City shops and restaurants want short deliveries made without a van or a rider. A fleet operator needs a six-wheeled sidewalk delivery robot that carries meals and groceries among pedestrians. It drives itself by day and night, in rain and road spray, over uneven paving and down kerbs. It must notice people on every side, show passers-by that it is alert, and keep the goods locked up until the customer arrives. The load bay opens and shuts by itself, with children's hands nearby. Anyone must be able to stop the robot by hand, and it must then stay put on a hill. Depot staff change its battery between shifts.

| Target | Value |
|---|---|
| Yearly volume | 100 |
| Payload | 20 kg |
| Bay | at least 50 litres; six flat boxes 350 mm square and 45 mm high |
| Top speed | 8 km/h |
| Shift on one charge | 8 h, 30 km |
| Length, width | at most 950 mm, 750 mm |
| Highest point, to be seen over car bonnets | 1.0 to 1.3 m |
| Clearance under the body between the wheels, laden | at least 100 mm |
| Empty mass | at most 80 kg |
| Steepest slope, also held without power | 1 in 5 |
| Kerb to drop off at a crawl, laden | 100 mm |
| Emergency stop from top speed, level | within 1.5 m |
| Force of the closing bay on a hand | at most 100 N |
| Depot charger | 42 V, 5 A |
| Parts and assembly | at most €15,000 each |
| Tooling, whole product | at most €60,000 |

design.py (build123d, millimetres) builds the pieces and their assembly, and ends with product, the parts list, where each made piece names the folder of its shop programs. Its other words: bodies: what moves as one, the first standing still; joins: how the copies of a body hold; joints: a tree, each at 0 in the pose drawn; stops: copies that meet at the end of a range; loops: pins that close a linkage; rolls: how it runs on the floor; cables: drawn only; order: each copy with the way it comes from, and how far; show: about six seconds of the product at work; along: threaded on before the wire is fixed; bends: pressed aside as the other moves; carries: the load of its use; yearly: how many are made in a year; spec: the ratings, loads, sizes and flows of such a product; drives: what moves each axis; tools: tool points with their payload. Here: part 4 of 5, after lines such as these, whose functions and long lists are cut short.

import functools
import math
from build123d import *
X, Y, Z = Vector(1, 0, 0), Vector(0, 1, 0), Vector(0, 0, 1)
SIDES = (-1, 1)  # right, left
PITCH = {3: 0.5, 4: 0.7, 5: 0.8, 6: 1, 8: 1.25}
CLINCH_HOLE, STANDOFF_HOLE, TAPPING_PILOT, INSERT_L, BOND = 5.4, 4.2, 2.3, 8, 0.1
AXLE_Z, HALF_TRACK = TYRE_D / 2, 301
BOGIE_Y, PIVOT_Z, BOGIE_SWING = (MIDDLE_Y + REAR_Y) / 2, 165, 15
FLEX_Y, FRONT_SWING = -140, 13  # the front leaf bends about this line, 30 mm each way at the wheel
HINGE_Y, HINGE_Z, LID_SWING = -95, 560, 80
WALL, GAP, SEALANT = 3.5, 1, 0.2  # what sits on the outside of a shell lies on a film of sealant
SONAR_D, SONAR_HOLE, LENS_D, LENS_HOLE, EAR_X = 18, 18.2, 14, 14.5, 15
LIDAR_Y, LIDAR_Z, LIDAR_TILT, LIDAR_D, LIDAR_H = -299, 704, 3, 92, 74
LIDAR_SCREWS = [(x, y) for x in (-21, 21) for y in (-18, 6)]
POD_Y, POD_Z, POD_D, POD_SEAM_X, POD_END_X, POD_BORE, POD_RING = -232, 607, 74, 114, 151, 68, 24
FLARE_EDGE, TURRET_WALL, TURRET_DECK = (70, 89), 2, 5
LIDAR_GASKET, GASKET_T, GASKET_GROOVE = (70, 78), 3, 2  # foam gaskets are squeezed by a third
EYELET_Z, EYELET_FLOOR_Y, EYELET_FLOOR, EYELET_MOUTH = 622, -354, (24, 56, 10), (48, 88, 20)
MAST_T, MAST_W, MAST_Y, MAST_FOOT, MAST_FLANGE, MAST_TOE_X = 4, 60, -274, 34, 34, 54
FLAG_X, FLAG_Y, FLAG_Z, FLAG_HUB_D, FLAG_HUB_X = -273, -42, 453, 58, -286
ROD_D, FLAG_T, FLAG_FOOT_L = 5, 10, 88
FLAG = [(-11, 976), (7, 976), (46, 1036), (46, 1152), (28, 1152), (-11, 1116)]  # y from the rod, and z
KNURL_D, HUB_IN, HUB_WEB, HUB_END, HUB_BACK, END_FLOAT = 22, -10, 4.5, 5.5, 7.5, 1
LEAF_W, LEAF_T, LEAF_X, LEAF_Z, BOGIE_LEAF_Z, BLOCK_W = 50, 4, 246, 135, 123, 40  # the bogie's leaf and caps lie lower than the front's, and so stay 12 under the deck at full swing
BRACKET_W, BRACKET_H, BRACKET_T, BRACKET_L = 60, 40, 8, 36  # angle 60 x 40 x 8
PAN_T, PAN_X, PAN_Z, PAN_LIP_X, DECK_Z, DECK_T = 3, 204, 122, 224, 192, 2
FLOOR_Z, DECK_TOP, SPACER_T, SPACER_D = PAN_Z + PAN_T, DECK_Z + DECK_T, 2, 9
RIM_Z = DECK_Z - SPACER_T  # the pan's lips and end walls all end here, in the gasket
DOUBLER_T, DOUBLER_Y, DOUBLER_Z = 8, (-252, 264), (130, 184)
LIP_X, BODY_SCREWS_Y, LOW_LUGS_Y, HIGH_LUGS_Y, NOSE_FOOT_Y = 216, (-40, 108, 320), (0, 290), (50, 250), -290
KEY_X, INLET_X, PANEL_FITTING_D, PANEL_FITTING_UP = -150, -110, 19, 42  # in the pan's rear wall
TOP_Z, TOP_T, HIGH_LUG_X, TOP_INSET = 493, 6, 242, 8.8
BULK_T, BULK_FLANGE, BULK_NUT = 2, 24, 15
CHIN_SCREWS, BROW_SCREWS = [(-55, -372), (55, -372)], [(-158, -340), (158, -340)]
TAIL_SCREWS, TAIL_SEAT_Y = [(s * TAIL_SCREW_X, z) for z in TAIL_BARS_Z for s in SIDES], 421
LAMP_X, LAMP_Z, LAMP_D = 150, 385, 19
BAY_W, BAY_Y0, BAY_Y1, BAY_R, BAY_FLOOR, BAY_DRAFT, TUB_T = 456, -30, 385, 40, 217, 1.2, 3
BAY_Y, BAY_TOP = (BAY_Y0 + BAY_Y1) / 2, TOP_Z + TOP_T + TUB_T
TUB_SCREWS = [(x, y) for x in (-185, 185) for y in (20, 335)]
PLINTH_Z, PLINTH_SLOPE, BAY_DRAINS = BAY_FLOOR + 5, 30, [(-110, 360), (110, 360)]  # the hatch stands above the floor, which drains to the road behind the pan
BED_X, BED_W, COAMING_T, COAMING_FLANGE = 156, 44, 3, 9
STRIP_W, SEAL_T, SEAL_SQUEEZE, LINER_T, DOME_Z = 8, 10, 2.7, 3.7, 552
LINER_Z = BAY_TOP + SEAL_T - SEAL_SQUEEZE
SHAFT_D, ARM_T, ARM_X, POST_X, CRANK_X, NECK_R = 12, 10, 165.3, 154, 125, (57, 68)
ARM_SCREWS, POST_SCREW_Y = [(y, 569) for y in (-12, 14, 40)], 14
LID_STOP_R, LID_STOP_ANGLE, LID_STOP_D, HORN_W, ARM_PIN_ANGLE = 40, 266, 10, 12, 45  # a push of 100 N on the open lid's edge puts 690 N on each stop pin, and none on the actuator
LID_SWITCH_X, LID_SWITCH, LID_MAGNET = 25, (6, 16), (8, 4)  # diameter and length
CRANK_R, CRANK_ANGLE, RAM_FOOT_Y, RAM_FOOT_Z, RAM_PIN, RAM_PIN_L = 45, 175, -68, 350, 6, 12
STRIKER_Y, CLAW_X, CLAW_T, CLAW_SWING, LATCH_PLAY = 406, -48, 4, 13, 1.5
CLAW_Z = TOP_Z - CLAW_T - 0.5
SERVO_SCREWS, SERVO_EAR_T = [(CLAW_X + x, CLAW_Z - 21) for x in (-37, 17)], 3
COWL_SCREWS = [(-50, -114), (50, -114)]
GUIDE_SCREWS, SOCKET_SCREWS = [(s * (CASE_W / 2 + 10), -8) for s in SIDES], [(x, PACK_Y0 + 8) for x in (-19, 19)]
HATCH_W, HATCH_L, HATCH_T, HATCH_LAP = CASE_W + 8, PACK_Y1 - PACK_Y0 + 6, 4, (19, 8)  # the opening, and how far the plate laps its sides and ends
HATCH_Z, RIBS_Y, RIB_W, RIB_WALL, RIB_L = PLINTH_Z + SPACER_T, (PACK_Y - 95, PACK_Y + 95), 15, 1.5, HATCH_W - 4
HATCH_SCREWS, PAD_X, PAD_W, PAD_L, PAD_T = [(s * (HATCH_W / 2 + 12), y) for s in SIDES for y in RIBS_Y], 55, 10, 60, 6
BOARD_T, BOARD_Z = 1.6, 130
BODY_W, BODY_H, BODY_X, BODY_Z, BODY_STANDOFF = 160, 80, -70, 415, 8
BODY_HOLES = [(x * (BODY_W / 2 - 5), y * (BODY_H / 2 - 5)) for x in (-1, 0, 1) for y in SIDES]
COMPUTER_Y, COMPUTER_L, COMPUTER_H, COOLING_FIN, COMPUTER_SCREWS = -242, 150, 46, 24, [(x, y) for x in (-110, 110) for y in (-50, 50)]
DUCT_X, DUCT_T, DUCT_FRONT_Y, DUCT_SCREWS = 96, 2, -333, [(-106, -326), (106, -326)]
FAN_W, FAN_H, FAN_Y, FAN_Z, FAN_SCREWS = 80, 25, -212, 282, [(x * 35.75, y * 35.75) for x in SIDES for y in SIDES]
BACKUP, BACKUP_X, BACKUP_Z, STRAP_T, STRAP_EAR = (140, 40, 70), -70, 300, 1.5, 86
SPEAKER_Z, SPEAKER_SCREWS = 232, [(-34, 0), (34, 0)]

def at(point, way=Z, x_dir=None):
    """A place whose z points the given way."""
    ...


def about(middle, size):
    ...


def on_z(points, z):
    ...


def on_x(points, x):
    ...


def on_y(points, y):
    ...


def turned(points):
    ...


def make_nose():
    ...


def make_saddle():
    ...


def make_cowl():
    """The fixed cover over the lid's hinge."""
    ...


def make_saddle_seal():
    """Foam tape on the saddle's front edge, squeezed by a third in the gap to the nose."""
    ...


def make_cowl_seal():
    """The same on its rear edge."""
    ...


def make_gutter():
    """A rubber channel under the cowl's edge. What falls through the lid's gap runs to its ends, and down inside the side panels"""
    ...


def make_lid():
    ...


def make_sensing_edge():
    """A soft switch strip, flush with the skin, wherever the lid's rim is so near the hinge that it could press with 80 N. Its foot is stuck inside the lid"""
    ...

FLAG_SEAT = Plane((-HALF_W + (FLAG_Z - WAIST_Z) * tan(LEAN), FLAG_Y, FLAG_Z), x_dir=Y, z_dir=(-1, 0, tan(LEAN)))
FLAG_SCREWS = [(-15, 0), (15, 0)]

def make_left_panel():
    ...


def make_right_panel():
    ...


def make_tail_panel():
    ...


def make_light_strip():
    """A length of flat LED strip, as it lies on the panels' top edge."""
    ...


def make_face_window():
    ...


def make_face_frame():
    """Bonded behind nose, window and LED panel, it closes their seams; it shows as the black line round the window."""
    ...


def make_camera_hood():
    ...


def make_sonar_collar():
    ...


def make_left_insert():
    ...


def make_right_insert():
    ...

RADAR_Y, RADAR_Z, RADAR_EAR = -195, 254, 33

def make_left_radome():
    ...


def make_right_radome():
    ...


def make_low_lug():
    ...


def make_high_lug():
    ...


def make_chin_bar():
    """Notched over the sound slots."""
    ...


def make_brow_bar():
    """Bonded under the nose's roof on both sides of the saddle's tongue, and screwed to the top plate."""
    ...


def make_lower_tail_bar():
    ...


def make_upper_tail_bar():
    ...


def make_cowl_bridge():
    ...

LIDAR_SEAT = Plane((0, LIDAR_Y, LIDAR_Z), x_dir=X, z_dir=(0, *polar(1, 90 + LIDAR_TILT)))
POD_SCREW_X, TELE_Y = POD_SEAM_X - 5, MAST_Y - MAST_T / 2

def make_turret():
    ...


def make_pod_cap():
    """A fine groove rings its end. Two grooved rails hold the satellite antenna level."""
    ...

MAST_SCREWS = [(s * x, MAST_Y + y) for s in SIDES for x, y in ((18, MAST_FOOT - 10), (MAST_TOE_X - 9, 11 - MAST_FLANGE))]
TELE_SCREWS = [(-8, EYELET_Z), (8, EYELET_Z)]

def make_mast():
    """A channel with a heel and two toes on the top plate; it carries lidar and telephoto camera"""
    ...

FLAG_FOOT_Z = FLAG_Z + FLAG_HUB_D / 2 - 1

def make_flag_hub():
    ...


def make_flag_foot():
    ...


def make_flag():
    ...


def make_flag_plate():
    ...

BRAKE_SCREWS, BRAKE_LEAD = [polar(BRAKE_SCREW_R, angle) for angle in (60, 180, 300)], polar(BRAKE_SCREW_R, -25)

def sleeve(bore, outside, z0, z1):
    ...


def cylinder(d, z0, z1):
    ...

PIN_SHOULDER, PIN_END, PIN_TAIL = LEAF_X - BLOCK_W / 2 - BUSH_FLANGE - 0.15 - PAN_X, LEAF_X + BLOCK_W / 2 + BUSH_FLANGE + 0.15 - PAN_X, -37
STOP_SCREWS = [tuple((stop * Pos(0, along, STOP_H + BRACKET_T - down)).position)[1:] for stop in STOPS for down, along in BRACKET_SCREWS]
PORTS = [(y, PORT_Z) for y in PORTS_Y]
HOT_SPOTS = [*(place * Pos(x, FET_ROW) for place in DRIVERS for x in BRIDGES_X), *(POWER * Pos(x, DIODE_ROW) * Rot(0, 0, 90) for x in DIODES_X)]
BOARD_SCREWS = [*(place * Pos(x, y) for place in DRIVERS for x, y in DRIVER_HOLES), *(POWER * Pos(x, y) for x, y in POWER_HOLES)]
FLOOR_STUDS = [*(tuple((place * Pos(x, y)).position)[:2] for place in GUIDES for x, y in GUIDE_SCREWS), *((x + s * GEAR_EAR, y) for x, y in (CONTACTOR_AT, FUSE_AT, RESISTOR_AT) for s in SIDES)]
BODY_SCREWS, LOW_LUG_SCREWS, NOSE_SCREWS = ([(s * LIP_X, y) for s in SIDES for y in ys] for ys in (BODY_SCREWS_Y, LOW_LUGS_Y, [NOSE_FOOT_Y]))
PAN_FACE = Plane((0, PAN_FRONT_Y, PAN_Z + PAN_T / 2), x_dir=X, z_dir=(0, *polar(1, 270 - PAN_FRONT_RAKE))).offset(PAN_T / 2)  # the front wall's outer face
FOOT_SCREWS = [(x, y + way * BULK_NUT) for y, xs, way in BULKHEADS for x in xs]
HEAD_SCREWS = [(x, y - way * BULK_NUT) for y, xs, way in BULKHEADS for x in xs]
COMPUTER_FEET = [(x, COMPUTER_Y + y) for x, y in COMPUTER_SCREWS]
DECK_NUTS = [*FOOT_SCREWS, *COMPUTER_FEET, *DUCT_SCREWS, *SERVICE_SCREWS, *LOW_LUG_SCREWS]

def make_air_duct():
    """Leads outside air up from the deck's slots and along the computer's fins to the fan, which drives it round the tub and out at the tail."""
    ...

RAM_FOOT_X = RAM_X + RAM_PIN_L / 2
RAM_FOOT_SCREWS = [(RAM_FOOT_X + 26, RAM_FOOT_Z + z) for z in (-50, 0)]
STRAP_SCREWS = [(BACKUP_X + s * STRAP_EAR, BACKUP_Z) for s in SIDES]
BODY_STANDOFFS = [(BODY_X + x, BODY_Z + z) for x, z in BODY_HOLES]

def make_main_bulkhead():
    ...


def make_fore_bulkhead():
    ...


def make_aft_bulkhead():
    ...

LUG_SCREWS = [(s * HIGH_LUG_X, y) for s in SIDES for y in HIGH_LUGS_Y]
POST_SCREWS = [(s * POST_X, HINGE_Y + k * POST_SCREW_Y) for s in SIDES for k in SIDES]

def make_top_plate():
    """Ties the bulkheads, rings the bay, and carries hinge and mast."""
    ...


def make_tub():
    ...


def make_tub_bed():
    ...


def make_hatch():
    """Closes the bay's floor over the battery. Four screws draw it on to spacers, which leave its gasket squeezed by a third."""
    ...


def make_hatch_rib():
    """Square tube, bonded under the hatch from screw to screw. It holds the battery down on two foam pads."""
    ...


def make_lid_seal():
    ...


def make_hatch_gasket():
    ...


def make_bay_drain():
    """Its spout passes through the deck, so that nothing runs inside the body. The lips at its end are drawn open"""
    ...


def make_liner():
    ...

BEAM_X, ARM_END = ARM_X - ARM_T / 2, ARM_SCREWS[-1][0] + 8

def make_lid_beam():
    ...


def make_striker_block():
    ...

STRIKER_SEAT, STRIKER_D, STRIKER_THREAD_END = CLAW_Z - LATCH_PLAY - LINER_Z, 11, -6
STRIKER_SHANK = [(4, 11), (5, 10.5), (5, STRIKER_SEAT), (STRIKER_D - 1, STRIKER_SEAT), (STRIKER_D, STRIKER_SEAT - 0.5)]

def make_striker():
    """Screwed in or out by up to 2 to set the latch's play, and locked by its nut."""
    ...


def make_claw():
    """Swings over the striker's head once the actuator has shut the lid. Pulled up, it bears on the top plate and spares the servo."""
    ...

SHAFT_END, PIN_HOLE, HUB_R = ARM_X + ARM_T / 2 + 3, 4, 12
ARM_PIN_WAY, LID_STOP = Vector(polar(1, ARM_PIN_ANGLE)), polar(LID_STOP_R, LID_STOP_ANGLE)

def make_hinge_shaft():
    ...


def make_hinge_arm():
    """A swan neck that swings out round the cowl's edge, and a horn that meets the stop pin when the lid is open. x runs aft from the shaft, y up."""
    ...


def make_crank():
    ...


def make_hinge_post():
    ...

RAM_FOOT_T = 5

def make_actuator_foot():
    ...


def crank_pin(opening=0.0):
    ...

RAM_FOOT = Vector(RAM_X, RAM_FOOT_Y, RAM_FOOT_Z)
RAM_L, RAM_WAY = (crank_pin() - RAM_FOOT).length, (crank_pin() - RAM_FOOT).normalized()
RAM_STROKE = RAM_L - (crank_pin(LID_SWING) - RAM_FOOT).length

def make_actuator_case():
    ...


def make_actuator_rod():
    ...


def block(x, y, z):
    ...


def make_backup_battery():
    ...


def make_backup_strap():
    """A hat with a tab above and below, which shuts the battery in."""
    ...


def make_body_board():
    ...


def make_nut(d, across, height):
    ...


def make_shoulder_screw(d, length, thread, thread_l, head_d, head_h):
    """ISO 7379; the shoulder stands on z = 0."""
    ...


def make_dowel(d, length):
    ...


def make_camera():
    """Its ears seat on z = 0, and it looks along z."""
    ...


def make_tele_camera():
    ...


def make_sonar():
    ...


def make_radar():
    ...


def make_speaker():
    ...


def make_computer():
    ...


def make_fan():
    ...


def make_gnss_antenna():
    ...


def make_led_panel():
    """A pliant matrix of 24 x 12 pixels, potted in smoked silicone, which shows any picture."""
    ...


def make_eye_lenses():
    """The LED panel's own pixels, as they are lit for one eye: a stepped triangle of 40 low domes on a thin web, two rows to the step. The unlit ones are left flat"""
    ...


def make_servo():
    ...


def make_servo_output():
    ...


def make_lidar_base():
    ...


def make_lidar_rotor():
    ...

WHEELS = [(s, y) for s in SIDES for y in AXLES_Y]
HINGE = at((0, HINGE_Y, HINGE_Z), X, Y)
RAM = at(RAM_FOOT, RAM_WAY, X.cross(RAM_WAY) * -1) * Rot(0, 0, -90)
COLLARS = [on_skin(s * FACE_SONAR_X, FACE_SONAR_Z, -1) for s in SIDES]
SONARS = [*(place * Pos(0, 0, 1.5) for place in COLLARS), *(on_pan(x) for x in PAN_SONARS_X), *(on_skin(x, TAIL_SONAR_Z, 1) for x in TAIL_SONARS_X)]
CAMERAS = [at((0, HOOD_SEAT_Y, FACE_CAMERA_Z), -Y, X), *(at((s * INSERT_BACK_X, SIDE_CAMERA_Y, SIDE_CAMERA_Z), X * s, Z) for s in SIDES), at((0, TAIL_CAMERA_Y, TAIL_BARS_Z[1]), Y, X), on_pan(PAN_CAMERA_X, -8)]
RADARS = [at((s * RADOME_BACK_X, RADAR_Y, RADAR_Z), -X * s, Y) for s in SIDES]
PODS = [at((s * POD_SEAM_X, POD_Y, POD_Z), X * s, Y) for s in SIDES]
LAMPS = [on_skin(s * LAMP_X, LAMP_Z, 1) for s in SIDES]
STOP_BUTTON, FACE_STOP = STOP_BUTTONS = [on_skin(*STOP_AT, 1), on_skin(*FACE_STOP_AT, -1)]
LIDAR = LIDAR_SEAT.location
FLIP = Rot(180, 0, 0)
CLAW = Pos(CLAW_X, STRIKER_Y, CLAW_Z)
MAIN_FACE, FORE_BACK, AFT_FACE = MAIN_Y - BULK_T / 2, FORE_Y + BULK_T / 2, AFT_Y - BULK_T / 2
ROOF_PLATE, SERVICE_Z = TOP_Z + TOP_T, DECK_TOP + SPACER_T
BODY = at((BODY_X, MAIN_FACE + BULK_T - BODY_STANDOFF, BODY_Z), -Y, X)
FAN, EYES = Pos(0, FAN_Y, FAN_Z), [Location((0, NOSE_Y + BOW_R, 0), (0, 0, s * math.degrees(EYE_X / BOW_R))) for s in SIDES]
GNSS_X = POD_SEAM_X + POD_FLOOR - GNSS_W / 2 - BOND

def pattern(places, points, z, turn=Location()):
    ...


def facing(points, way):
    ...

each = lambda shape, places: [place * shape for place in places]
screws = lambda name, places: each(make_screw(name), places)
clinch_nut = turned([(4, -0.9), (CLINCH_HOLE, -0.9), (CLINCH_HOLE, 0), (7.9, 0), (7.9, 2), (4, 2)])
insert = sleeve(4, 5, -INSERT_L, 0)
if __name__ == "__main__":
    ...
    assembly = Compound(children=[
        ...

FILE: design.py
        *screws("ISO7380 M4x8", facing([*on_z(FOOT_SCREWS, DECK_TOP + BULK_T), *on_z([*COMPUTER_FEET, *DUCT_SCREWS], DECK_TOP + 3)], Z)),  # Deck screw
        Location() * make_main_bulkhead(),  # Main bulkhead-1
        Location() * make_fore_bulkhead(),  # Fore bulkhead-1
        Location() * make_aft_bulkhead(),  # Aft bulkhead-1
        *each(clinch_nut, [*facing(on_z(HEAD_SCREWS, TOP_Z - BULK_T), -Z), *facing(on_y([*RAM_FOOT_SCREWS, *STRAP_SCREWS], MAIN_FACE + BULK_T), Y), *facing(on_y([*TAIL_SCREWS, *SERVO_SCREWS], AFT_FACE), -Y)]),  # Bulkhead nut
        *each(sleeve(3, STANDOFF_HOLE, 0, 4), speaker := [at((x, FORE_BACK - BULK_T, SPEAKER_Z), Y) for x, _ in SPEAKER_SCREWS]),  # Speaker standoff
        *each(sleeve(3, STANDOFF_HOLE, 0, BODY_STANDOFF), facing(on_y(BODY_STANDOFFS, MAIN_FACE + BULK_T), -Y)),  # Body standoff
        BODY * make_body_board(),  # Body board-1
        at((0, FORE_BACK + 2, SPEAKER_Z), Y, X) * make_speaker(),  # Speaker-1
        *screws("ISO7380 M3x6", [*(p * Pos(0, 0, 6.5) for p in speaker), CLAW * Pos(0, 0, CLAW_T), *pattern([BODY], BODY_HOLES, BOARD_T)]),  # Small screw
        Pos(0, COMPUTER_Y, DECK_TOP) * make_computer(),  # Computer-1
        Location() * make_air_duct(),  # Air duct-1
        FAN * make_fan(),  # Fan-1
        *screws("TAPPING 2.9x9.5", pattern([FAN], FAN_SCREWS, 3)),  # Fan screw
        Pos(BACKUP_X, MAIN_FACE, BACKUP_Z) * make_backup_battery(),  # Backup battery-1
        Pos(BACKUP_X, MAIN_FACE, BACKUP_Z) * make_backup_strap(),  # Backup strap-1
        *screws("ISO7380 M4x10", facing([*on_y(RAM_FOOT_SCREWS, MAIN_FACE - RAM_FOOT_T), *on_y(STRAP_SCREWS, MAIN_FACE - STRAP_T)], -Y)),  # Bulkhead screw
        CLAW * make_servo(),  # Latch servo-1
        CLAW * make_servo_output(),  # Servo output-1
        CLAW * make_claw(),  # Claw-1
        Location() * make_right_panel(),  # Right panel-1
        Location() * make_left_panel(),  # Left panel-1
        Location() * make_tail_panel(),  # Tail panel-1
        *each(make_low_lug(), [Location((0, y, 0), (0, 0, 90 - 90 * s)) for s in SIDES for y in LOW_LUGS_Y]),  # Low lug
        *each(make_high_lug(), [Location((0, y, 0), (0, 0, 90 - 90 * s)) for s in SIDES for y in HIGH_LUGS_Y]),  # High lug
        *each(insert, facing(on_z(LUG_SCREWS, TOP_Z), Z)),  # Lug insert
        *screws("ISO7380 M4x10", facing(on_z(LOW_LUG_SCREWS, DECK_TOP + 4), Z)),  # Lug screw
        Location() * make_lower_tail_bar(),  # Lower tail bar-1
        Location() * make_upper_tail_bar(),  # Upper tail bar-1
        *screws("ISO4762 M4x30", facing(on_y(TAIL_SCREWS, TAIL_SEAT_Y), Y)),  # Tail screw
        *screws("ISO7380 M4x8", facing(on_y(SERVO_SCREWS, AFT_FACE + BULK_T + SERVO_EAR_T), Y)),  # Servo screw
        *each(turned([(0, -24), (18, -24), (18, -12), (22, -12), (22, 0), (28, 0), (28, 3), (16, 3), (16, 7), (30, 7), (30, 11), (0, 15, -30)]), STOP_BUTTONS),  # Stop button
        *each(make_nut(22, 25, 3), [place * Pos(0, 0, -WALL - SEALANT - 3.15) for place in STOP_BUTTONS]),  # Stop button nut
        *each(turned([(0, -16), (LAMP_D, -16), (LAMP_D, 0), (27, 0), (27, 1.5), (0, 6, -24)]), LAMPS),  # Rear lamp
        Location() * make_light_strip(),  # Light strip-1
        Location() * make_top_plate(),  # Top plate-1
        *screws("ISO10642 M4x12", facing(on_z([*HEAD_SCREWS, *LUG_SCREWS], ROOF_PLATE), Z)),  # Top screw
        Pos(0, -124, ROOF_PLATE) * turned([(0, 0), (34, 0), (34, 10), (26, 14, -6), (0, 14)]),  # LTE antenna-1
        *each(make_tub_bed(), [Pos(s * BED_X, BAY_Y, DECK_TOP) for s in SIDES]),  # Tub bed
        Location() * make_tub(),  # Tub-1
        *screws("ISO7380 M4x10", facing(on_z(TUB_SCREWS, BAY_FLOOR), Z)),  # Tub screw
        *each(make_bay_drain(), facing(on_z(BAY_DRAINS, BAY_FLOOR), Z)),  # Bay drain
        Pos(0, 0, HATCH_Z) * make_hatch(),  # Hatch-1
        *each(make_hatch_rib(), [Pos(0, y, HATCH_Z - RIB_W / 2) for y in RIBS_Y]),  # Hatch rib
        Pos(0, 0, HATCH_Z - GASKET_T) * make_hatch_gasket(),  # Hatch gasket-1
        *each(block(about(0, PAD_L), about(0, PAD_W), (-PAD_T, 0)), [Pos(s * PAD_X, y, HATCH_Z - RIB_W) for y in RIBS_Y for s in SIDES]),  # Battery pad
        *screws("ISO10642 M4x16", facing(on_z(HATCH_SCREWS, HATCH_Z + HATCH_T), Z)),  # Hatch screw
        Pos(0, 0, BAY_TOP) * make_lid_seal(),  # Lid seal-1
        Location() * make_lid(),  # Lid-1
        Location() * make_sensing_edge(),  # Sensing edge-1
        Location() * make_liner(),  # Liner-1
        Location() * make_lid_beam(),  # Lid beam-1
        *each(insert, [at(p, X * s) for s in SIDES for p in on_x(ARM_SCREWS, s * BEAM_X)]),  # Beam insert
        *screws("ISO4762 M4x16", [at(p, X * s) for s in SIDES for p in on_x(ARM_SCREWS, s * (BEAM_X + ARM_T))]),  # Arm screw
        Location() * make_striker_block(),  # Striker block-1
        Pos(0, STRIKER_Y, LINER_Z + LINER_T) * FLIP * sleeve(5, 6, -INSERT_L, 0),  # Striker insert-1
        Pos(LID_SWITCH_X, STRIKER_Y, LINER_Z + LINER_T) * cylinder(LID_MAGNET[0], 0, LID_MAGNET[1]),  # Lid magnet-1
        Pos(LID_SWITCH_X, STRIKER_Y, ROOF_PLATE) * cylinder(LID_SWITCH[0], -LID_SWITCH[1], 0),  # Lid switch-1
        Pos(0, STRIKER_Y, LINER_Z) * make_striker(),  # Striker-1
        *each(make_nut(5, 8, 2.5), [at((0, STRIKER_Y, LINER_Z), -Z, X), at((RAM_FOOT_X + RAM_FOOT_T, RAM_FOOT_Y, RAM_FOOT_Z), X)]),  # Jam nut
        HINGE * make_hinge_shaft(),  # Hinge shaft-1
        *each(make_hinge_arm(), [HINGE * Pos(0, 0, s * ARM_X) for s in SIDES]),  # Hinge arm
        HINGE * Pos(0, 0, CRANK_X) * make_crank(),  # Crank-1
        *each(make_dowel(PIN_HOLE, 2 * HUB_R), [*(HINGE * at(Z * s * ARM_X - ARM_PIN_WAY * HUB_R, ARM_PIN_WAY) for s in SIDES), at((CRANK_X, HINGE_Y, HINGE_Z - HUB_R))]),  # Cross pin
        *each(make_hinge_post(), [HINGE * Pos(0, 0, s * POST_X) for s in SIDES]),  # Hinge post
        *each(make_dowel(LID_STOP_D, 2 * ARM_T), [HINGE * at((*LID_STOP, s * (POST_X - ARM_T / 2)), Z * s) for s in SIDES]),  # Lid stop pin
        *each(turned([(SHAFT_D + 0.04, -9), (SHAFT_D + 2.06, -9), (SHAFT_D + 2.06, 0), (20, 0), (20, 1), (SHAFT_D + 0.04, 1)]), [at((s * (POST_X + ARM_T / 2), HINGE_Y, HINGE_Z), X * s) for s in SIDES]),  # Hinge bush
        *screws("ISO4762 M5x16", facing(on_z(POST_SCREWS, TOP_Z), -Z)),  # Post screw
        Location() * make_actuator_foot(),  # Actuator foot-1
        RAM * make_actuator_case(),  # Actuator case-1
        RAM * make_actuator_rod(),  # Actuator rod-1
        *each(make_shoulder_screw(RAM_PIN, RAM_PIN_L, 5, 9.5, 10, 4.5), [at((RAM_FOOT_X, p.Y, p.Z), -X) for p in (RAM_FOOT, crank_pin())]),  # Actuator pin
        Location() * make_cowl(),  # Cowl-1
        Location() * make_gutter(),  # Gutter-1
        Location() * make_cowl_bridge(),  # Cowl bridge-1
        *each(insert, facing(on_z(COWL_SCREWS, ROOF_PLATE), -Z)),  # Cowl insert
        *screws("ISO4762 M4x12", facing(on_z(COWL_SCREWS, TOP_Z), -Z)),  # Cowl screw
        Location() * make_saddle(),  # Saddle-1
        Location() * make_saddle_seal(),  # Saddle seal-1
        Location() * make_cowl_seal(),  # Cowl seal-1
        Location() * make_turret(),  # Turret-1
        *each(make_pod_cap(), PODS),  # Pod cap
        *screws("TAPPING 2.9x13", [at((s * POD_SCREW_X, POD_Y + POD_D / 2 + 0.05, POD_Z), Y) for s in SIDES]),  # Pod screw
        *each(make_gnss_antenna(), [Pos(s * GNSS_X, POD_Y, POD_Z) for s in SIDES]),  # GNSS antenna
        at((0, EYELET_FLOOR_Y + 2, EYELET_Z), -Y) * cylinder(16.9, 0, 2),  # Tele window-1
        Location() * make_mast(),  # Mast-1
        *each(clinch_nut, facing(on_z(MAST_SCREWS, ROOF_PLATE + MAST_T), Z)),  # Mast nut
        *screws("ISO4762 M4x12", facing(on_z(MAST_SCREWS, TOP_Z), -Z)),  # Mast screw
        at((0, TELE_Y, EYELET_Z), -Y, X) * make_tele_camera(),  # Tele camera-1
        *screws("ISO7380 M3x8", facing(on_y(TELE_SCREWS, TELE_Y + MAST_T), Y)),  # Tele screw
        LIDAR * sleeve(*LIDAR_GASKET, -GASKET_GROOVE, GASKET_T - GASKET_GROOVE),  # Lidar gasket-1
        LIDAR * make_lidar_base(),  # Lidar base-1
        LIDAR * make_lidar_rotor(),  # Lidar rotor-1
        LIDAR * turned([(LIDAR_D - 2, 0), (LIDAR_D, 0), (LIDAR_D, LIDAR_H - 8), (LIDAR_D - 5, LIDAR_H - 8), (LIDAR_D - 5, 10), (LIDAR_D - 2, 10)]),  # Lidar window-1
        LIDAR * Pos(0, 0, LIDAR_H - 8) * turned([(0, 0), (LIDAR_D, 0), (LIDAR_D, 4), (LIDAR_D - 8, 8, -5), (0, 8)]),  # Lidar cap-1
        *screws("ISO4762 M4x16", pattern([LIDAR], LIDAR_SCREWS, -TURRET_DECK - MAST_T, FLIP)),  # Lidar screw
        Location() * make_nose(),  # Nose-1
        Location() * make_face_frame(),  # Face frame-1
        Location() * make_face_window(),  # Face window-1
        Location() * make_led_panel(),  # LED panel-1
        *each(make_eye_lenses(), EYES),  # Eye lenses
        Location() * make_camera_hood(),  # Camera hood-1
        *each(make_sonar_collar(), COLLARS),  # Sonar collar
        *each(make_sonar(), SONARS),  # Sonar
        Location() * make_right_insert(),  # Right insert-1
        Location() * make_left_insert(),  # Left insert-1
        *each(make_camera(), CAMERAS),  # Camera
        Location() * make_right_radome(),  # Right radome-1
        Location() * make_left_radome(),  # Left radome-1
        *each(make_radar(), RADARS),  # Radar
        *screws("TAPPING 2.9x9.5", [*pattern(CAMERAS[:4], [(-EAR_X, 0), (EAR_X, 0)], -2.5, FLIP), *pattern(RADARS, [(-RADAR_EAR, 0), (RADAR_EAR, 0)], 2.5)]),  # Sensor screw
        Location() * make_chin_bar(),  # Chin bar-1
        Location() * make_brow_bar(),  # Brow bar-1
        *each(insert, facing([*on_z([*NOSE_SCREWS, *CHIN_SCREWS], DECK_TOP), *on_z(BROW_SCREWS, ROOF_PLATE)], -Z)),  # Nose insert
        *screws("ISO7380 M4x12", facing([*on_z(NOSE_SCREWS, RIM_Z - PAN_T), *on_z(CHIN_SCREWS, DECK_Z)], -Z)),  # Nose screw
        *screws("ISO4762 M4x12", facing(on_z(BROW_SCREWS, TOP_Z), -Z)),  # Brow screw
        Location() * make_flag_hub(),  # Flag hub-1
        FLAG_SEAT.offset(-WALL - 2).location * make_flag_plate(),  # Flag plate-1
        *each(insert, pattern([FLAG_SEAT.location], FLAG_SCREWS, SEALANT, FLIP)),  # Flag insert
        *screws("ISO7380 M4x12", pattern([FLAG_SEAT.location], FLAG_SCREWS, -WALL - 2, FLIP)),  # Flag screw
        Pos(FLAG_X, FLAG_Y, FLAG_FOOT_Z) * make_flag_foot(),  # Flag foot-1
        Pos(FLAG_X, FLAG_Y, 0) * cylinder(ROD_D, FLAG_FOOT_Z + FLAG_FOOT_L - 30, FLAG[0][1] + 60),  # Flag rod-1
        Pos(FLAG_X, FLAG_Y, 0) * make_flag(),  # Flag-1
    ])


# ================================================================ product
ORANGE, WHITE, BLACK, SLATE, PANE = "#e8960c paint", "#f2f2f4 paint", "#161616 paint", "#4a4d5a paint", "#2b2e3c plastic"
AL, SHEET_AL, BLACK_AL, DARK, FOAM = "aluminium 6061-T6", "aluminium 5052-H32", "#1a1a1a anodised aluminium", "#202020 plastic", "#242424 foam"


def copies(name, first=1, last=None):
    return [f"{name}-{k}" for k in range(first, (last or first) + 1)]


def share(name, k, count):
    """The k-th set of count copies."""
    return copies(name, (k - 1) * count + 1, k * count)


def thread(d, start, end, male=False, pitch=None):
    return {"male": male, "d": d, "pitch": pitch or PITCH[d], "from": list(start), "to": list(end)}


def threads(d, points, way, depth):
    return [thread(d, p, Vector(p) + way * depth) for p in points]


def unit(name, material, finish, grams, **more):
    return {"bought": name, "material": material, "finish": finish, "grams": grams, **more}


MADE = [
    ("ASA", ORANGE, ["Nose", "Cowl", "Lid", "Right panel", "Left panel", "Tail panel"]),
    ("ASA", WHITE, ["Saddle"]),
    ("ASA", "#0c0c0c plastic", ["Hub cap", "Face frame"]),
    ("ABS", "#b8bac0 plastic", ["Tub", "Liner"]),
    ("PC", PANE, ["Face window"]),
    ("PA12", WHITE, ["Turret", "Pod cap"]),
    ("PA12", SLATE, ["Right insert", "Left insert", "Flag hub", "Camera hood", "Sonar collar"]),
    ("PA12", "#33353f paint", ["Right radome", "Left radome"]),
    ("PA12", "#e8472c paint", ["Flag"]),
    ("PA12", BLACK, ["Coaming"]),
    ("PA12", "#6c6e72 plastic", ["Low lug", "High lug", "Chin bar", "Brow bar", "Air duct", "Lower tail bar", "Upper tail bar", "Cowl bridge", "Lid beam", "Striker block", "Battery guide", "Battery front cap", "Battery rear cap"]),
    (SHEET_AL, BLACK, ["Pan", "Deck"]),
    ("galvanised steel DX51D", "zinc steel", ["Main bulkhead", "Fore bulkhead", "Aft bulkhead"]),
    (SHEET_AL, "aluminium", ["Top plate", "Service cover", "Backup strap", "Flag plate"]),
    (SHEET_AL, "#b8bac0 anodised aluminium", ["Hatch"]),
    (AL, BLACK_AL, ["Rim", "Motor cover", "Front carrier", "Bogie carrier", "Carrier cap", "Axle clamp", "Rocker", "Right hanger", "Left hanger", "Rebound shoe", "Stop bracket"]),
    (AL, "aluminium", ["Stator hub", "Hinge arm", "Hinge post"]),
    (AL, SLATE, ["Flag foot"]),
    ("aluminium 6063-T6", "aluminium", ["Battery case", "Hatch rib"]),
    ("steel C45", "zinc steel", ["Pivot pin"]),
    ("stainless steel 420", "stainless steel", ["Axle"]),
    ("spring steel", BLACK, ["Front leaf", "Bogie leaf"]),
    ("mild steel S235", BLACK, ["Leaf plate"]),
    ("mild steel S235", "zinc steel", ["Doubler", "Actuator foot", "Crank"]),
    ("structural steel S355", "zinc steel", ["Mast"]),
    ("alloy steel 42CrMo4", "zinc steel", ["Hinge shaft"]),
    ("stainless steel 304", "stainless steel", ["Striker", "Claw"]),
    ("acetal (POM)", DARK, ["Pivot bush"]),
    ("rubber NR", "#1b1b1a rubber", ["Tyre"]),
    ("foam", FOAM, ["Tub bed", "Pan gasket"]),
    ("silicone", "#6aa6e0 rubber", ["Thermal pad"]),
    ("FR4", "green", ["Hall board", "Driver board", "Power board", "Body board"]),
]
STANDARD = {
    "STUD M4x12": ["Floor stud"], "CLINCH M4": ["Deck nut", "Bulkhead nut", "Mast nut"], "INSERT M5x8": ["Striker insert"], "INSERT M4x8": ["Lug insert", "Beam insert", "Cowl insert", "Nose insert", "Flag insert", "Hatch insert"],
    "STANDOFF M3x4": ["Speaker standoff"], "STANDOFF M3x8": ["Pan standoff", "Body standoff"], "STANDOFF M4x22": ["Tub post"],
    "ISO7089 M16": ["Pin washer"], "ISO7040 M16": ["Pin nut"], "ISO10511 M4": ["Floor nut"], "ISO4035 M5": ["Jam nut"],
    "ISO2338 8x12": ["Leaf dowel"], "ISO2338 10x20": ["Lid stop pin"], "ORING 47x2": ["Cap ring"], "BEARING 6203": ["Bearing inner ring", "Bearing outer ring"],
    "ISO4762 M4x12": ["Cowl screw", "Mast screw", "Brow screw"], "ISO4762 M4x16": ["Arm screw", "Lidar screw"], "ISO4762 M4x30": ["Tail screw"], "ISO4762 M5x16": ["Post screw"],
    "ISO4762 M8x20": ["Clamp screw"], "ISO4762 M8x25": ["Plate screw"], "ISO4762 M8x30": ["Hanger screw"],
    "ISO7380 M3x6": ["Board screw", "Small screw"], "ISO7380 M3x8": ["Tele screw", "Brake screw"], "ISO7380 M4x8": ["Deck screw", "Servo screw"],
    "ISO7380 M4x10": ["Socket screw", "Bulkhead screw", "Tub screw", "Body screw", "Service screw", "Lug screw"], "ISO7380 M4x12": ["Cover screw", "Flag screw", "Nose screw"],
    "ISO7380 M8x16": ["End screw"], "ISO7380 M8x20": ["Stop bolt"], "ISO7380 M8x25": ["Leaf screw"], "ISO10642 M4x12": ["Top screw"], "ISO10642 M4x16": ["Hatch screw"],
    "TAPPING 2.9x9.5": ["Case screw", "Sensor screw", "Fan screw"], "TAPPING 2.9x13": ["Handle screw", "Pod screw", "Coaming screw"],
}
# What road spray reaches has black zinc flake, and what is washed down is stainless; the other screws are zinc plated
SPLASHED = ["Clamp screw", "Plate screw", "Leaf screw", "End screw", "Cover screw", "Socket screw", "Nose screw", "Body screw", "Stop bolt"]
WASHED, ZINC_FLAKE = ["Tub screw", "Hatch screw", "Tail screw", "Pod screw"], "#1c1c1e zinc flake steel"
MOTOR, MODULE = "frameless outer-rotor motor 136 x 20, 27 slots, 30 poles, 36 V 250 W", "welded module of 21700 lithium cells of 5.8 Ah, 10S7P, 36 V 1460 Wh, with thermistors"
LIDAR_UNIT, ACTUATOR, SERVO = "spinning lidar with its brushless motor, 64 beams, 12 V 12 W", "linear actuator 12 V 24 W, 400 N, stroke 60, self-locking, with a position potentiometer, settable end switches and a clutch that slips at 600 N", "bus servo 12 V 6 W, 1.5 N m"
BRAKE, MATRIX_UNIT = "spring-applied brake 80 x 20, 5 N m, coil 24 V, 14 W to lift and 1.5 W held", "flexible potted LED matrix panel 228 x 114, IP67, with its driver, 5 V 10 W"
FITTING_THREAD = [thread(PANEL_FITTING_D, (0, 0, 0), (0, 0, -14), True, 1)]
BOUGHT = {
    "Stator core": unit(MOTOR, "electrical steel", "steel", 600), "Stator winding": unit(MOTOR, "copper", "copper", 400), "Magnet ring": unit(MOTOR, "steel", "nickel", 400),
    "Brake body": unit(BRAKE, "steel", "zinc steel", 455, threads=threads(3, on_z(BRAKE_SCREWS, HUB_WEB), -Z, 6)), "Brake disc": unit(BRAKE, "steel", "#5a4a3a plastic", 35),
    "Hall sensor": unit("bipolar Hall latch DRV5013 in TO-92, 3.3 V", "PBT", DARK, 0.1),
    "Wave washer": unit("wave washer 17.3 x 21.3 x 0.3, 60 N at a height of 1", "spring steel", "steel", 0.3, flexible=True),
    "O-ring": unit("O-ring 132 x 2", "rubber NBR", "black rubber", 2), "Axle seal": unit("shaft seal 17 x 28 x 4", "rubber NBR", "black rubber", 3),
    "Lead bush": unit("cable bush 6 x 8", "rubber EPDM", "black rubber", 0.3),
    "End washer": unit("washer 8.4 x 28 x 2", "steel", ZINC_FLAKE, 9),
    "Bump stop": unit("rubber buffer 25 x 15 with an M6 stud", "rubber NR", "#1b1b1a rubber", 14, threads=[thread(6, (0, 0, 0), (0, 0, -BRACKET_T), True)]),
    "Motor socket": unit("sealed panel socket M16 x 1.5, keyed, 3 x 20 A and 7 signal poles, with leads", "brass", "nickel", 20,
                         threads=[thread(16, (0, 0, 0), (0, 0, -DOUBLER_T), True, 1.5), thread(12, (0, 0, -DOUBLER_T), (0, 0, 2), False, 1)]),
    "Motor plug": unit("sealed angled plug, keyed, 3 x 20 A and 7 signal poles", "PA6", DARK, 14, threads=[thread(12, (0, 0, -DOUBLER_T), (0, 0, 1), True, 1)]),
    "Cross pin": unit("hardened dowel pin ISO 8734 4 x 24", "bearing steel 100Cr6", "steel", 2.4),
    "Actuator pin": unit("shoulder screw ISO 7379 6 x 12, M5", "steel", "steel", 6, threads=[thread(5, (0, 0, 0), (0, 0, -9.5), True)]),
    "Hinge bush": unit("flanged plain bearing 12 x 14 x 10", "acetal (POM)", DARK, 1),
    "Actuator case": unit(ACTUATOR, "aluminium", "aluminium", 620), "Actuator rod": unit(ACTUATOR, "stainless steel", "stainless steel", 90),
    "Sensing edge": unit("pressure-sensing safety edge 6 x 3.5 with a self-adhesive foot, two moulded corners and an 8k2 end resistor, switches at 15 N, 790 long", "TPE", "#e8960c rubber", 30),
    "Lid switch": unit("sealed Hall proximity switch 6 x 16, 3.3 V", "PBT", DARK, 2), "Lid magnet": unit("neodymium magnet 8 x 4", "steel", "nickel", 1.5),
    "Latch servo": unit(SERVO, "PA6", DARK, 55),
    "Servo output": unit(SERVO, "steel", "steel", 5, threads=threads(3, [(0, 0, CLAW_T)], -Z, 9)),
    "Cell": unit(MODULE, "steel", "#3f8fd0 plastic", 72), "Cell holder": unit(MODULE, "PC", DARK, 110), "Bus strip": unit(MODULE, "nickel", "nickel", 16), "End strip": unit(MODULE, "nickel", "nickel", 7),
    "Cell insulator": unit(MODULE, "PC", DARK, 36), "Cell pad": unit("strip 15 x 2.5 of EPDM foam with a slip film, self-adhesive, 200 long", "foam", FOAM, 1),
    "Battery management board": unit("battery management and protection board 10S 60 A, with 80 A fuse, thermistor inputs, CAN and pilot input", "aluminium", "#1f4fa0 plastic", 160),
    "Battery socket": unit("finger-safe blind-mate socket 60 V 70 A, with 4 signal poles", "PBT", "#d8b020 plastic", 28),
    "Battery plug": unit("blind-mate plug 60 V 70 A, with 4 signal poles", "PBT", "#d8b020 plastic", 28, threads=threads(4, [(x, 0, 0) for x, _ in SOCKET_SCREWS], Z, 9)),
    "Key switch": unit("sealed key switch 19, 48 V 10 A", "brass", "nickel", 40, threads=FITTING_THREAD),
    "Charge inlet": unit("sealed keyed charging socket 19 with its cap, 48 V 10 A", "PA6", DARK, 20, threads=FITTING_THREAD),
    "Panel nut": unit("panel nut M19 x 1", "brass", "nickel", 3, threads=[thread(PANEL_FITTING_D, (0, 0, 0), (0, 0, 3), False, 1)]),
    "Dump resistor": unit("aluminium-housed braking resistor 2.2 ohm 100 W, 1 kW for 2 s", "aluminium", "aluminium", 110),
    "Fan": unit("sealed fan 80 x 25, 12 V 2 W", "PBT", DARK, 80),
    "Backup battery": unit("standby lithium battery 24 V 90 Wh, with protection, thermistor and its own 0.3 A charger for 30 to 60 V", "PVC", "#2a62b8 plastic", 620),
    "Contactor": unit("DC contactor 100 A, coil 12 V 4 W", "PBT", DARK, 190), "Main fuse": unit("fuse box with a 60 A and a 10 A fuse, 58 V", "PBT", DARK, 60),
    "Computer": unit("sealed vehicle computer, input 9 to 48 V, 60 W, with LTE, GNSS, inertial unit and fused sensor outputs", "aluminium", "#55585e anodised aluminium", 2400),
    "LED panel": unit(MATRIX_UNIT, "PC", PANE, 180), "Eye lenses": unit(MATRIX_UNIT, "PC", "#ffffff plastic", 2), "Speaker": unit("waterproof speaker 52, 8 ohm 5 W", "ABS", DARK, 90),

    "Light strip": unit("flat LED strip 12 x 3.5, 12 V 8 W", "PVC", "#ffffff plastic", 80), "Rear lamp": unit("LED marker lamp 19, 12 V 0.5 W", "PC", "#b01010 plastic", 12),
    "Stop button": unit("emergency stop button 22, two channels", "PA6", "red plastic", 30, threads=[thread(22, (0, 0, 0), (0, 0, -12), True, 1)]),
    "Stop button nut": unit("panel nut M22 x 1", "brass", "nickel", 4, threads=[thread(22, (0, 0, 0), (0, 0, 3), False, 1)]),
    "Lidar base": unit(LIDAR_UNIT, "aluminium", BLACK_AL, 330, threads=threads(4, on_z(LIDAR_SCREWS, 0), Z, 8.5)), "Lidar rotor": unit(LIDAR_UNIT, "aluminium", "aluminium", 300),
    "Lidar window": unit(LIDAR_UNIT, "PC", "#0d0e18 plastic", 50), "Lidar cap": unit(LIDAR_UNIT, "aluminium", "aluminium", 110),
    "Camera": unit("sealed fisheye camera, 190 degrees, 12 V 1.5 W", "aluminium", "#0b0b10 plastic", 35),
    "Tele camera": unit("telephoto camera 12 V 1.5 W", "aluminium", BLACK_AL, 70, threads=threads(3, [(x, 0, 0) for x, _ in TELE_SCREWS], Z, 6)),
    "Tele window": unit("coated glass window 17 x 2", "glass", "#08080c plastic", 1),
    "Sonar": unit("ultrasonic sensor 18 with LIN bus, 12 V 0.2 W", "PBT", "#30323c plastic", 14), "Radar": unit("radar module 77 GHz, 12 V 3 W", "PBT", DARK, 45),
    "GNSS antenna": unit("active GNSS patch antenna 35 x 35", "ABS", DARK, 30), "LTE antenna": unit("LTE antenna, self-adhesive", "ABS", DARK, 20),
    "Lid seal": unit("sealing strip 8 x 10 of soft semi-closed EPDM foam, self-adhesive, 1750 long", "foam", FOAM, 15),
    "Bay drain": unit("one-way drain spout 8 x 32", "rubber EPDM", "black rubber", 1.2), "Hatch gasket": unit("sealing strip 6 x 3 of soft EPDM foam, self-adhesive, 960 long", "foam", FOAM, 2),
    "Battery pad": unit("strip 10 x 6 of closed-cell EPDM foam, self-adhesive, 60 long", "foam", FOAM, 0.5), "Lidar gasket": unit("EPDM foam washer 70 x 78 x 3", "foam", FOAM, 0.4),
    "Battery handle": unit("rubber strap handle 25 x 250, with steel eyes", "rubber EPDM", "black rubber", 18),
    "Grommet": unit("split sealing cable entry 76 x 24, for 4 leads", "rubber EPDM", "black rubber", 14), "Drain": unit("one-way drain valve 8", "rubber EPDM", "black rubber", 0.5),
    "Gasket spacer": unit("spacer 4.3 x 9 x 2", "stainless steel", "stainless steel", 0.8),
    "Cover gasket": unit("sealing strip 6 x 3 of soft EPDM foam, self-adhesive, 930 long", "foam", FOAM, 2), "Saddle seal": unit("sealing tape 3 x 1.5 of EPDM foam, self-adhesive, 800 long", "foam", FOAM, 0.5),
    "Cowl seal": unit("sealing tape 4 x 1.5 of EPDM foam, self-adhesive, 600 long", "foam", FOAM, 0.4),
    "Gutter": unit("EPDM channel 14 x 8 with a self-adhesive lip, 590 long", "rubber EPDM", "black rubber", 35),
    "Flag rod": unit("pultruded glass-fibre rod 5 x 497", "PBT-GF30", "#55565a plastic", 19),
}
THREADS = {
    "Pivot pin": [thread(16, (0, 0, PIN_TAIL), (0, 0, -12), True, 2)], "Striker": [thread(5, (0, 0, STRIKER_SHANK[0][1]), (0, 0, STRIKER_THREAD_END), True)],
    "Doubler": [thread(16, p, Vector(p) + X * DOUBLER_T, pitch=1.5) for p in on_x(PORTS, -DOUBLER_T / 2)] + threads(8, on_x(STOP_SCREWS, -DOUBLER_T / 2), X, DOUBLER_T),
}
PIECES = {name: {"folder": name.lower().replace(" ", "_"), "material": material, "finish": finish, **({"threads": THREADS[name]} if name in THREADS else {})} for material, finish, names in MADE for name in names}
FINISHES = {name: {"finish": "zinc steel"} for names in STANDARD.values() for name in names if name.endswith("screw")}
FINISHES |= {name: {"finish": ZINC_FLAKE} for name in SPLASHED} | {name: {"material": "stainless steel", "finish": "stainless steel"} for name in WASHED}
PIECES |= {name: {"bought": standard, **FINISHES.get(name, {})} for standard, names in STANDARD.items() for name in names} | BOUGHT

# ---- What moves
SIDE_NAMES = {1: "right", 2: "left"}
WHEEL_NAMES = [f"{side} {place} wheel" for side in SIDE_NAMES.values() for place in ("front", "middle", "rear")]
ARMS = [f"{side} {arm}" for side in SIDE_NAMES.values() for arm in ("front arm", "bogie", "bogie")]
CARRIER_NAMES = [name for j in SIDE_NAMES for name in (f"Front carrier-{j}", *share("Bogie carrier", j, 2))]


def still_in_wheel(k):
    return [CARRIER_NAMES[k - 1], *(f"{n}-{k}" for n in ("Carrier cap", "Axle clamp", "Axle", "Lead bush", "Stator hub", "Stator core", "Stator winding", "Hall board", "Brake body", "Wave washer")),
            *share("Leaf screw", k, 2), *share("Clamp screw", k, 4), *share("Hall sensor", k, 3), *share("Brake screw", k, 3), *share("Bearing inner ring", k, 2)]


def turning_in_wheel(k):
    return [*(f"{n}-{k}" for n in ("Rim", "Tyre", "Hub cap", "Cap ring", "Magnet ring", "Motor cover", "Brake disc", "O-ring", "Axle seal")),
            *share("Cover screw", k, 6), *share("Bearing outer ring", k, 2)]


BODIES, JOINTS, END_STOPS = {"frame": ["Pan-1"]}, [], []
for j, side in SIDE_NAMES.items():
    x = SIDES[j - 1] * LEAF_X
    BODIES[f"{side} front arm"] = [f"Front leaf-{j}", *still_in_wheel(3 * j - 2)]
    BODIES[f"{side} bogie"] = [f"Rocker-{j}", f"Bogie leaf-{j}", f"Leaf plate-{j}", f"Leaf dowel-{2 * j}", *share("Plate screw", 2 * j, 4), *share("Pivot bush", j, 2), *still_in_wheel(3 * j - 1), *still_in_wheel(3 * j)]
    JOINTS += [{"name": f"{side} front spring", "type": "hinge", "on": "frame", "moves": f"{side} front arm", "at": [x, FLEX_Y, LEAF_Z + LEAF_T / 2], "axis": [-1, 0, 0], "range": [-FRONT_SWING, FRONT_SWING], "flexes": f"Front leaf-{j}", "holds_by": "load"},
               {"name": f"{side} bogie", "type": "hinge", "on": "frame", "moves": f"{side} bogie", "at": [x, BOGIE_Y, PIVOT_Z], "axis": [-1, 0, 0], "range": [-BOGIE_SWING, BOGIE_SWING], "holds_by": "load"}]
    END_STOPS += [{"joint": f"{side} bogie", "at": angle, "between": [f"Bogie leaf-{j}", f"Bump stop-{3 * j - k}"]} for angle, k in ((BOGIE_SWING, 1), (-BOGIE_SWING, 0))]
for k, (name, arm, (s, y)) in enumerate(zip(WHEEL_NAMES, ARMS, WHEELS), 1):
    BODIES[name] = turning_in_wheel(k)
    JOINTS.append({"name": name, "type": "hinge", "on": arm, "moves": name, "at": [s * HALF_TRACK, y, AXLE_Z], "axis": [1, 0, 0]})
BODIES |= {
    "lid": ["Lid-1", "Sensing edge-1", "Lid magnet-1", "Liner-1", "Lid beam-1", "Striker block-1", "Striker insert-1", "Striker-1", "Jam nut-1", "Hinge shaft-1", "Crank-1", "Actuator pin-2",
            *copies("Hinge arm", 1, 2), *copies("Cross pin", 1, 3), *copies("Beam insert", 1, 6), *copies("Arm screw", 1, 6)],
    "actuator": ["Actuator case-1"], "actuator rod": ["Actuator rod-1"], "claw": ["Claw-1", "Servo output-1", "Small screw-3"], "lidar rotor": ["Lidar rotor-1"],
}
JOINTS += [
    {"name": "latch", "type": "hinge", "on": "frame", "moves": "claw", "at": [CLAW_X, STRIKER_Y, CLAW_Z], "axis": [0, 0, 1], "range": [0, CLAW_SWING]},
    {"name": "lid", "type": "hinge", "on": "frame", "moves": "lid", "at": [0, HINGE_Y, HINGE_Z], "axis": [1, 0, 0], "range": [0, LID_SWING], "after": {"latch": CLAW_SWING}, "holds_by": ["Actuator case-1", "Actuator rod-1"]},
    {"name": "actuator swing", "type": "hinge", "on": "frame", "moves": "actuator", "at": list(RAM_FOOT), "axis": [1, 0, 0]},
    {"name": "actuator", "type": "slide", "on": "actuator", "moves": "actuator rod", "at": list(RAM_FOOT + RAM_WAY * 130), "axis": list(-RAM_WAY), "range": [0, round(RAM_STROKE, 1)], "after": {"latch": CLAW_SWING}},
    {"name": "lidar", "type": "hinge", "on": "frame", "moves": "lidar rotor", "at": list(LIDAR_SEAT.origin), "axis": list(LIDAR_SEAT.z_dir)},
]
END_STOPS += [{"joint": "lid", "at": LID_SWING, "between": [f"Hinge arm-{j}", f"Lid stop pin-{j}"]} for j in SIDE_NAMES]
DRIVES = [*({"joint": name, "by": [f"Stator core-{k}", f"Magnet ring-{k}"], "rated": 6, "peak": 18, "speed": 1275, "brake": True} for k, name in enumerate(WHEEL_NAMES, 1)),  # 1275 degrees a second is 8 km/h
          {"joint": "actuator", "by": ["Actuator case-1", "Actuator rod-1"], "rated": 400, "peak": 600, "speed": 18, "brake": True},
          {"joint": "latch", "by": ["Latch servo-1", "Servo output-1"], "rated": 0.5, "peak": 1.5, "speed": 300},
          {"joint": "lidar", "by": ["Lidar base-1", "Lidar rotor-1"], "rated": 0.02, "peak": 0.05, "speed": 3600}]


# ---- Joins
# Doublers, pod caps, the tub's posts and the screws, fittings and lens that pass through the pan are bedded in sealant, the axles' bores are potted and the boards lacquered; none of it is drawn
def joined(how, *pairs):
    return [[a, b, how] for many, b in pairs for a in ([many] if isinstance(many, str) else many)]


STUDS, ON_FLOOR, HATCH_SPACERS = copies("Floor stud", 1, len(FLOOR_STUDS)), len(BOARD_SCREWS), copies("Gasket spacer", 15, 18)
NUTS_BELOW, NUTS_ABOVE = copies("Deck nut", 1, len(DECK_NUTS)), copies("Deck nut", len(DECK_NUTS) + 1, len(DECK_NUTS) + len(BODY_SCREWS))
JOINS = joined("press", ([*STUDS, *copies("Pan standoff", 1, ON_FLOOR + 2), *copies("Drain", 1, 2)], "Pan-1"), ([*NUTS_BELOW, *NUTS_ABOVE, *copies("Tub post", 1, 4), "Grommet-1"], "Deck-1"),
               ([*copies("Bulkhead nut", 1, 3), *copies("Bulkhead nut", 8, 11), *copies("Body standoff", 1, 6)], "Main bulkhead-1"), ([*copies("Bulkhead nut", 6, 7), *copies("Bulkhead nut", 12, 17)], "Aft bulkhead-1"), (copies("Mast nut", 1, 4), "Mast-1"),
               ([*copies("Bulkhead nut", 4, 5), *copies("Speaker standoff", 1, 2)], "Fore bulkhead-1"),
               *((f"Lug insert-{k}", f"High lug-{k}") for k in range(1, 5)),
               (copies("Beam insert", 1, 6), "Lid beam-1"), ("Striker insert-1", "Striker block-1"), (copies("Cowl insert", 1, 2), "Cowl bridge-1"), (copies("Flag insert", 1, 2), "Flag hub-1"),
               (copies("Hatch insert", 1, 4), "Coaming-1"), (copies("Bay drain", 1, 2), "Tub-1"), *((f"Lid stop pin-{j}", f"Hinge post-{j}") for j in (1, 2)),
               ("Nose insert-1", "Right radome-1"), ("Nose insert-2", "Left radome-1"), (copies("Nose insert", 3, 4), "Chin bar-1"), (copies("Nose insert", 5, 6), "Brow bar-1"), (copies("Cross pin", 1, 3), "Hinge shaft-1"),
               *((f"Cross pin-{j}", f"Hinge arm-{j}") for j in (1, 2)), ("Cross pin-3", "Crank-1"), *((f"Hinge bush-{j}", f"Hinge post-{j}") for j in (1, 2)),
               *(([*share("Pivot bush", j, 2), f"Leaf dowel-{2 * j}"], f"Rocker-{j}") for j in (1, 2)), ("Leaf dowel-1", "Right hanger-1"), ("Leaf dowel-3", "Left hanger-1"))
JOINS += joined("glue", ([*copies("Low lug", 1, 2), *copies("High lug", 1, 2), "Light strip-1"], "Right panel-1"), ([*copies("Low lug", 3, 4), *copies("High lug", 3, 4), "Light strip-1"], "Left panel-1"),
                (["Lower tail bar-1", "Upper tail bar-1", *copies("Sonar", 6, 9), *copies("Rear lamp", 1, 2)], "Tail panel-1"), ([*copies("Sonar", 3, 5), *copies("Doubler", 1, 2)], "Pan-1"), *((f"Sonar-{j}", f"Sonar collar-{j}") for j in (1, 2)),
                (["Face frame-1", "Right insert-1", "Left insert-1", "Right radome-1", "Left radome-1", "Chin bar-1", "Brow bar-1"], "Nose-1"),
                (["Face frame-1", "Camera hood-1", *copies("Sonar collar", 1, 2)], "Face window-1"), (["Lid beam-1", "Striker block-1", "Liner-1"], "Lid-1"), ("Striker block-1", "Liner-1"),
                (["Cowl bridge-1", "Gutter-1"], "Cowl-1"), (["Saddle seal-1", "Cowl seal-1"], "Saddle-1"), (["Saddle-1", "Tele window-1"], "Turret-1"), *((f"GNSS antenna-{j}", f"Pod cap-{j}") for j in (1, 2)), ("LTE antenna-1", "Top plate-1"),
                ("Lid seal-1", "Tub-1"), ([*copies("Tub bed", 1, 2), "Coaming-1", "Pan gasket-1", "Cover gasket-1"], "Deck-1"), ([*copies("Hatch rib", 1, 2), *HATCH_SPACERS, "Hatch gasket-1"], "Hatch-1"),
                *((share("Battery pad", j, 2), f"Hatch rib-{j}") for j in (1, 2)), ("Sensing edge-1", "Lid-1"), ("Lid magnet-1", "Striker block-1"), ("Lid switch-1", "Top plate-1"),
                (["Battery management board-1", "Cell holder-1"], "Battery case-1"), ("Battery socket-1", "Battery front cap-1"), *((share("Cell pad", j, 2), f"Cell insulator-{j}") for j in (1, 2)), (copies("Thermal pad", 1, len(HOT_SPOTS)), "Pan-1"),
                (["Flag hub-1", "Flag rod-1"], "Flag foot-1"), ("Flag-1", "Flag rod-1"), (["Face frame-1", *copies("Eye lenses", 1, 2)], "LED panel-1"))
for k in range(1, 7):
    JOINS += joined("press", ([f"Stator hub-{k}", f"Lead bush-{k}"], f"Axle-{k}"), (f"Bearing outer ring-{2 * k - 1}", f"Rim-{k}"), ([f"Bearing outer ring-{2 * k}", f"Axle seal-{k}"], f"Motor cover-{k}"),
                    (f"Cap ring-{k}", f"Rim-{k}"), (f"Hub cap-{k}", f"Cap ring-{k}"))
    JOINS += joined("glue", ([f"Stator hub-{k}", *share("Hall sensor", k, 3)], f"Stator core-{k}"), ([f"Magnet ring-{k}", f"Tyre-{k}"], f"Rim-{k}"), (f"Hall board-{k}", f"Stator winding-{k}"))
    JOINS += joined("solder", (share("Hall sensor", k, 3), f"Hall board-{k}"))


# ---- Order of assembly
def put(names, way=None, travel=60):
    names = [names] if isinstance(names, str) else names
    return {"put": names} if way is None else {"put": names, "from": [round(v, 4) for v in way], "travel": travel}


def led(names, *moves):
    return {"put": names, "path": [[round(v, 3) for v in move] for move in moves]}


def group(name, *steps):
    return {"group": name, "steps": list(steps)}


def normal(place):
    return Plane(place).z_dir


def motor_wheel(k, out):
    """A press holds the axle's stub and the rim in line while the magnets draw the stator in."""
    bearing = lambda n: [f"Bearing inner ring-{n}", f"Bearing outer ring-{n}"]
    return [group(f"stator {k}", put(f"Axle-{k}"), put(f"Stator hub-{k}", out), put(f"Lead bush-{k}", -Z, 20), put([f"Stator core-{k}", f"Stator winding-{k}"], out), put(share("Hall sensor", k, 3), out), put(f"Hall board-{k}", out),
                  put([f"Brake body-{k}", f"Brake disc-{k}"], -out, 80), put(share("Brake screw", k, 3), out), put(f"Wave washer-{k}", out)),
            group(f"cover {k}", put(f"Motor cover-{k}"), put(bearing(2 * k), out), put(f"Axle seal-{k}", -out), put(f"O-ring-{k}", out)),
            group(f"wheel {k}", put(f"Rim-{k}"), put(f"Tyre-{k}", out, 80), put(bearing(2 * k - 1), -out, 80), put(f"Magnet ring-{k}", -out),
                  put(f"@stator {k}", -out, 80), put(f"@cover {k}", -out, 90), put(share("Cover screw", k, 6), -out), put(f"Cap ring-{k}", out), put(f"Hub cap-{k}", out))]


def carriers(ks):
    return [put([CARRIER_NAMES[k - 1] for k in ks], -Z), put([f"Carrier cap-{k}" for k in ks], Z), put([name for k in ks for name in share("Leaf screw", k, 2)], Z)]


def running_gear(j, out):
    side, ks = SIDE_NAMES[j], range(3 * j - 2, 3 * j + 1)
    return [put(f"Doubler-{j}", Z, 80), put(f"Pivot pin-{j}", out), put(f"Pin washer-{j}", -out), put(f"Pin nut-{j}", -out), put(f"{side.title()} hanger-1", out), put(share("Hanger screw", j, 3), -out),
            put(share("Stop bracket", j, 3), out, 80), put(share("Stop bolt", j, 6), out, 80), put(share("Bump stop", j, 3), -Z), put(share("Motor socket", j, 3), -out),
            group(f"{side} bogie", put(f"Rocker-{j}"), put(f"Pivot bush-{2 * j - 1}", -out), put(f"Pivot bush-{2 * j}", out), put(f"Leaf dowel-{2 * j}", -Z), put(f"Bogie leaf-{j}", -Z), put(f"Leaf plate-{j}", -Z), put(share("Plate screw", 2 * j, 4), -Z), *carriers(ks[1:])),
            put(f"@{side} bogie", out, 80), put(f"End washer-{j}", out), put(f"End screw-{j}", out),
            group(f"{side} front arm", put(f"Front leaf-{j}"), *carriers(ks[:1])), put(f"Leaf dowel-{2 * j - 1}", -Z), put(f"@{side} front arm", -Z), put(f"Rebound shoe-{j}", -Z), put(share("Plate screw", 2 * j - 1, 4), -Z),
            *(step for k in ks for step in (*motor_wheel(k, out), put(f"@wheel {k}", out), put(f"Axle clamp-{k}", -Z), put(share("Clamp screw", k, 4), -Z))), led(share("Motor plug", j, 3), out * 33, Z * 100)]


def side_panel(j, out, *more):
    side = SIDE_NAMES[j]
    return [group(f"{side} panel", put(f"{side.title()} panel-1"), put([*share("Low lug", j, 2), *share("High lug", j, 2)], -out), put(share("Lug insert", j, 2), Z), *more), put(f"@{side} panel", Z, 330), put(share("Lug screw", j, 2), Z)]


PAN_OUT, FLAG_OUT, LIDAR_UP = PAN_FACE.z_dir, FLAG_SEAT.z_dir, LIDAR_SEAT.z_dir
ORDER = [
    put("Pan-1"), put([*STUDS, *copies("Pan standoff", 1, ON_FLOOR), *copies("Drain", 1, 2)], -Z), put(copies("Pan standoff", ON_FLOOR + 1, ON_FLOOR + 2), PAN_OUT),
    *running_gear(1, -X), *running_gear(2, X),
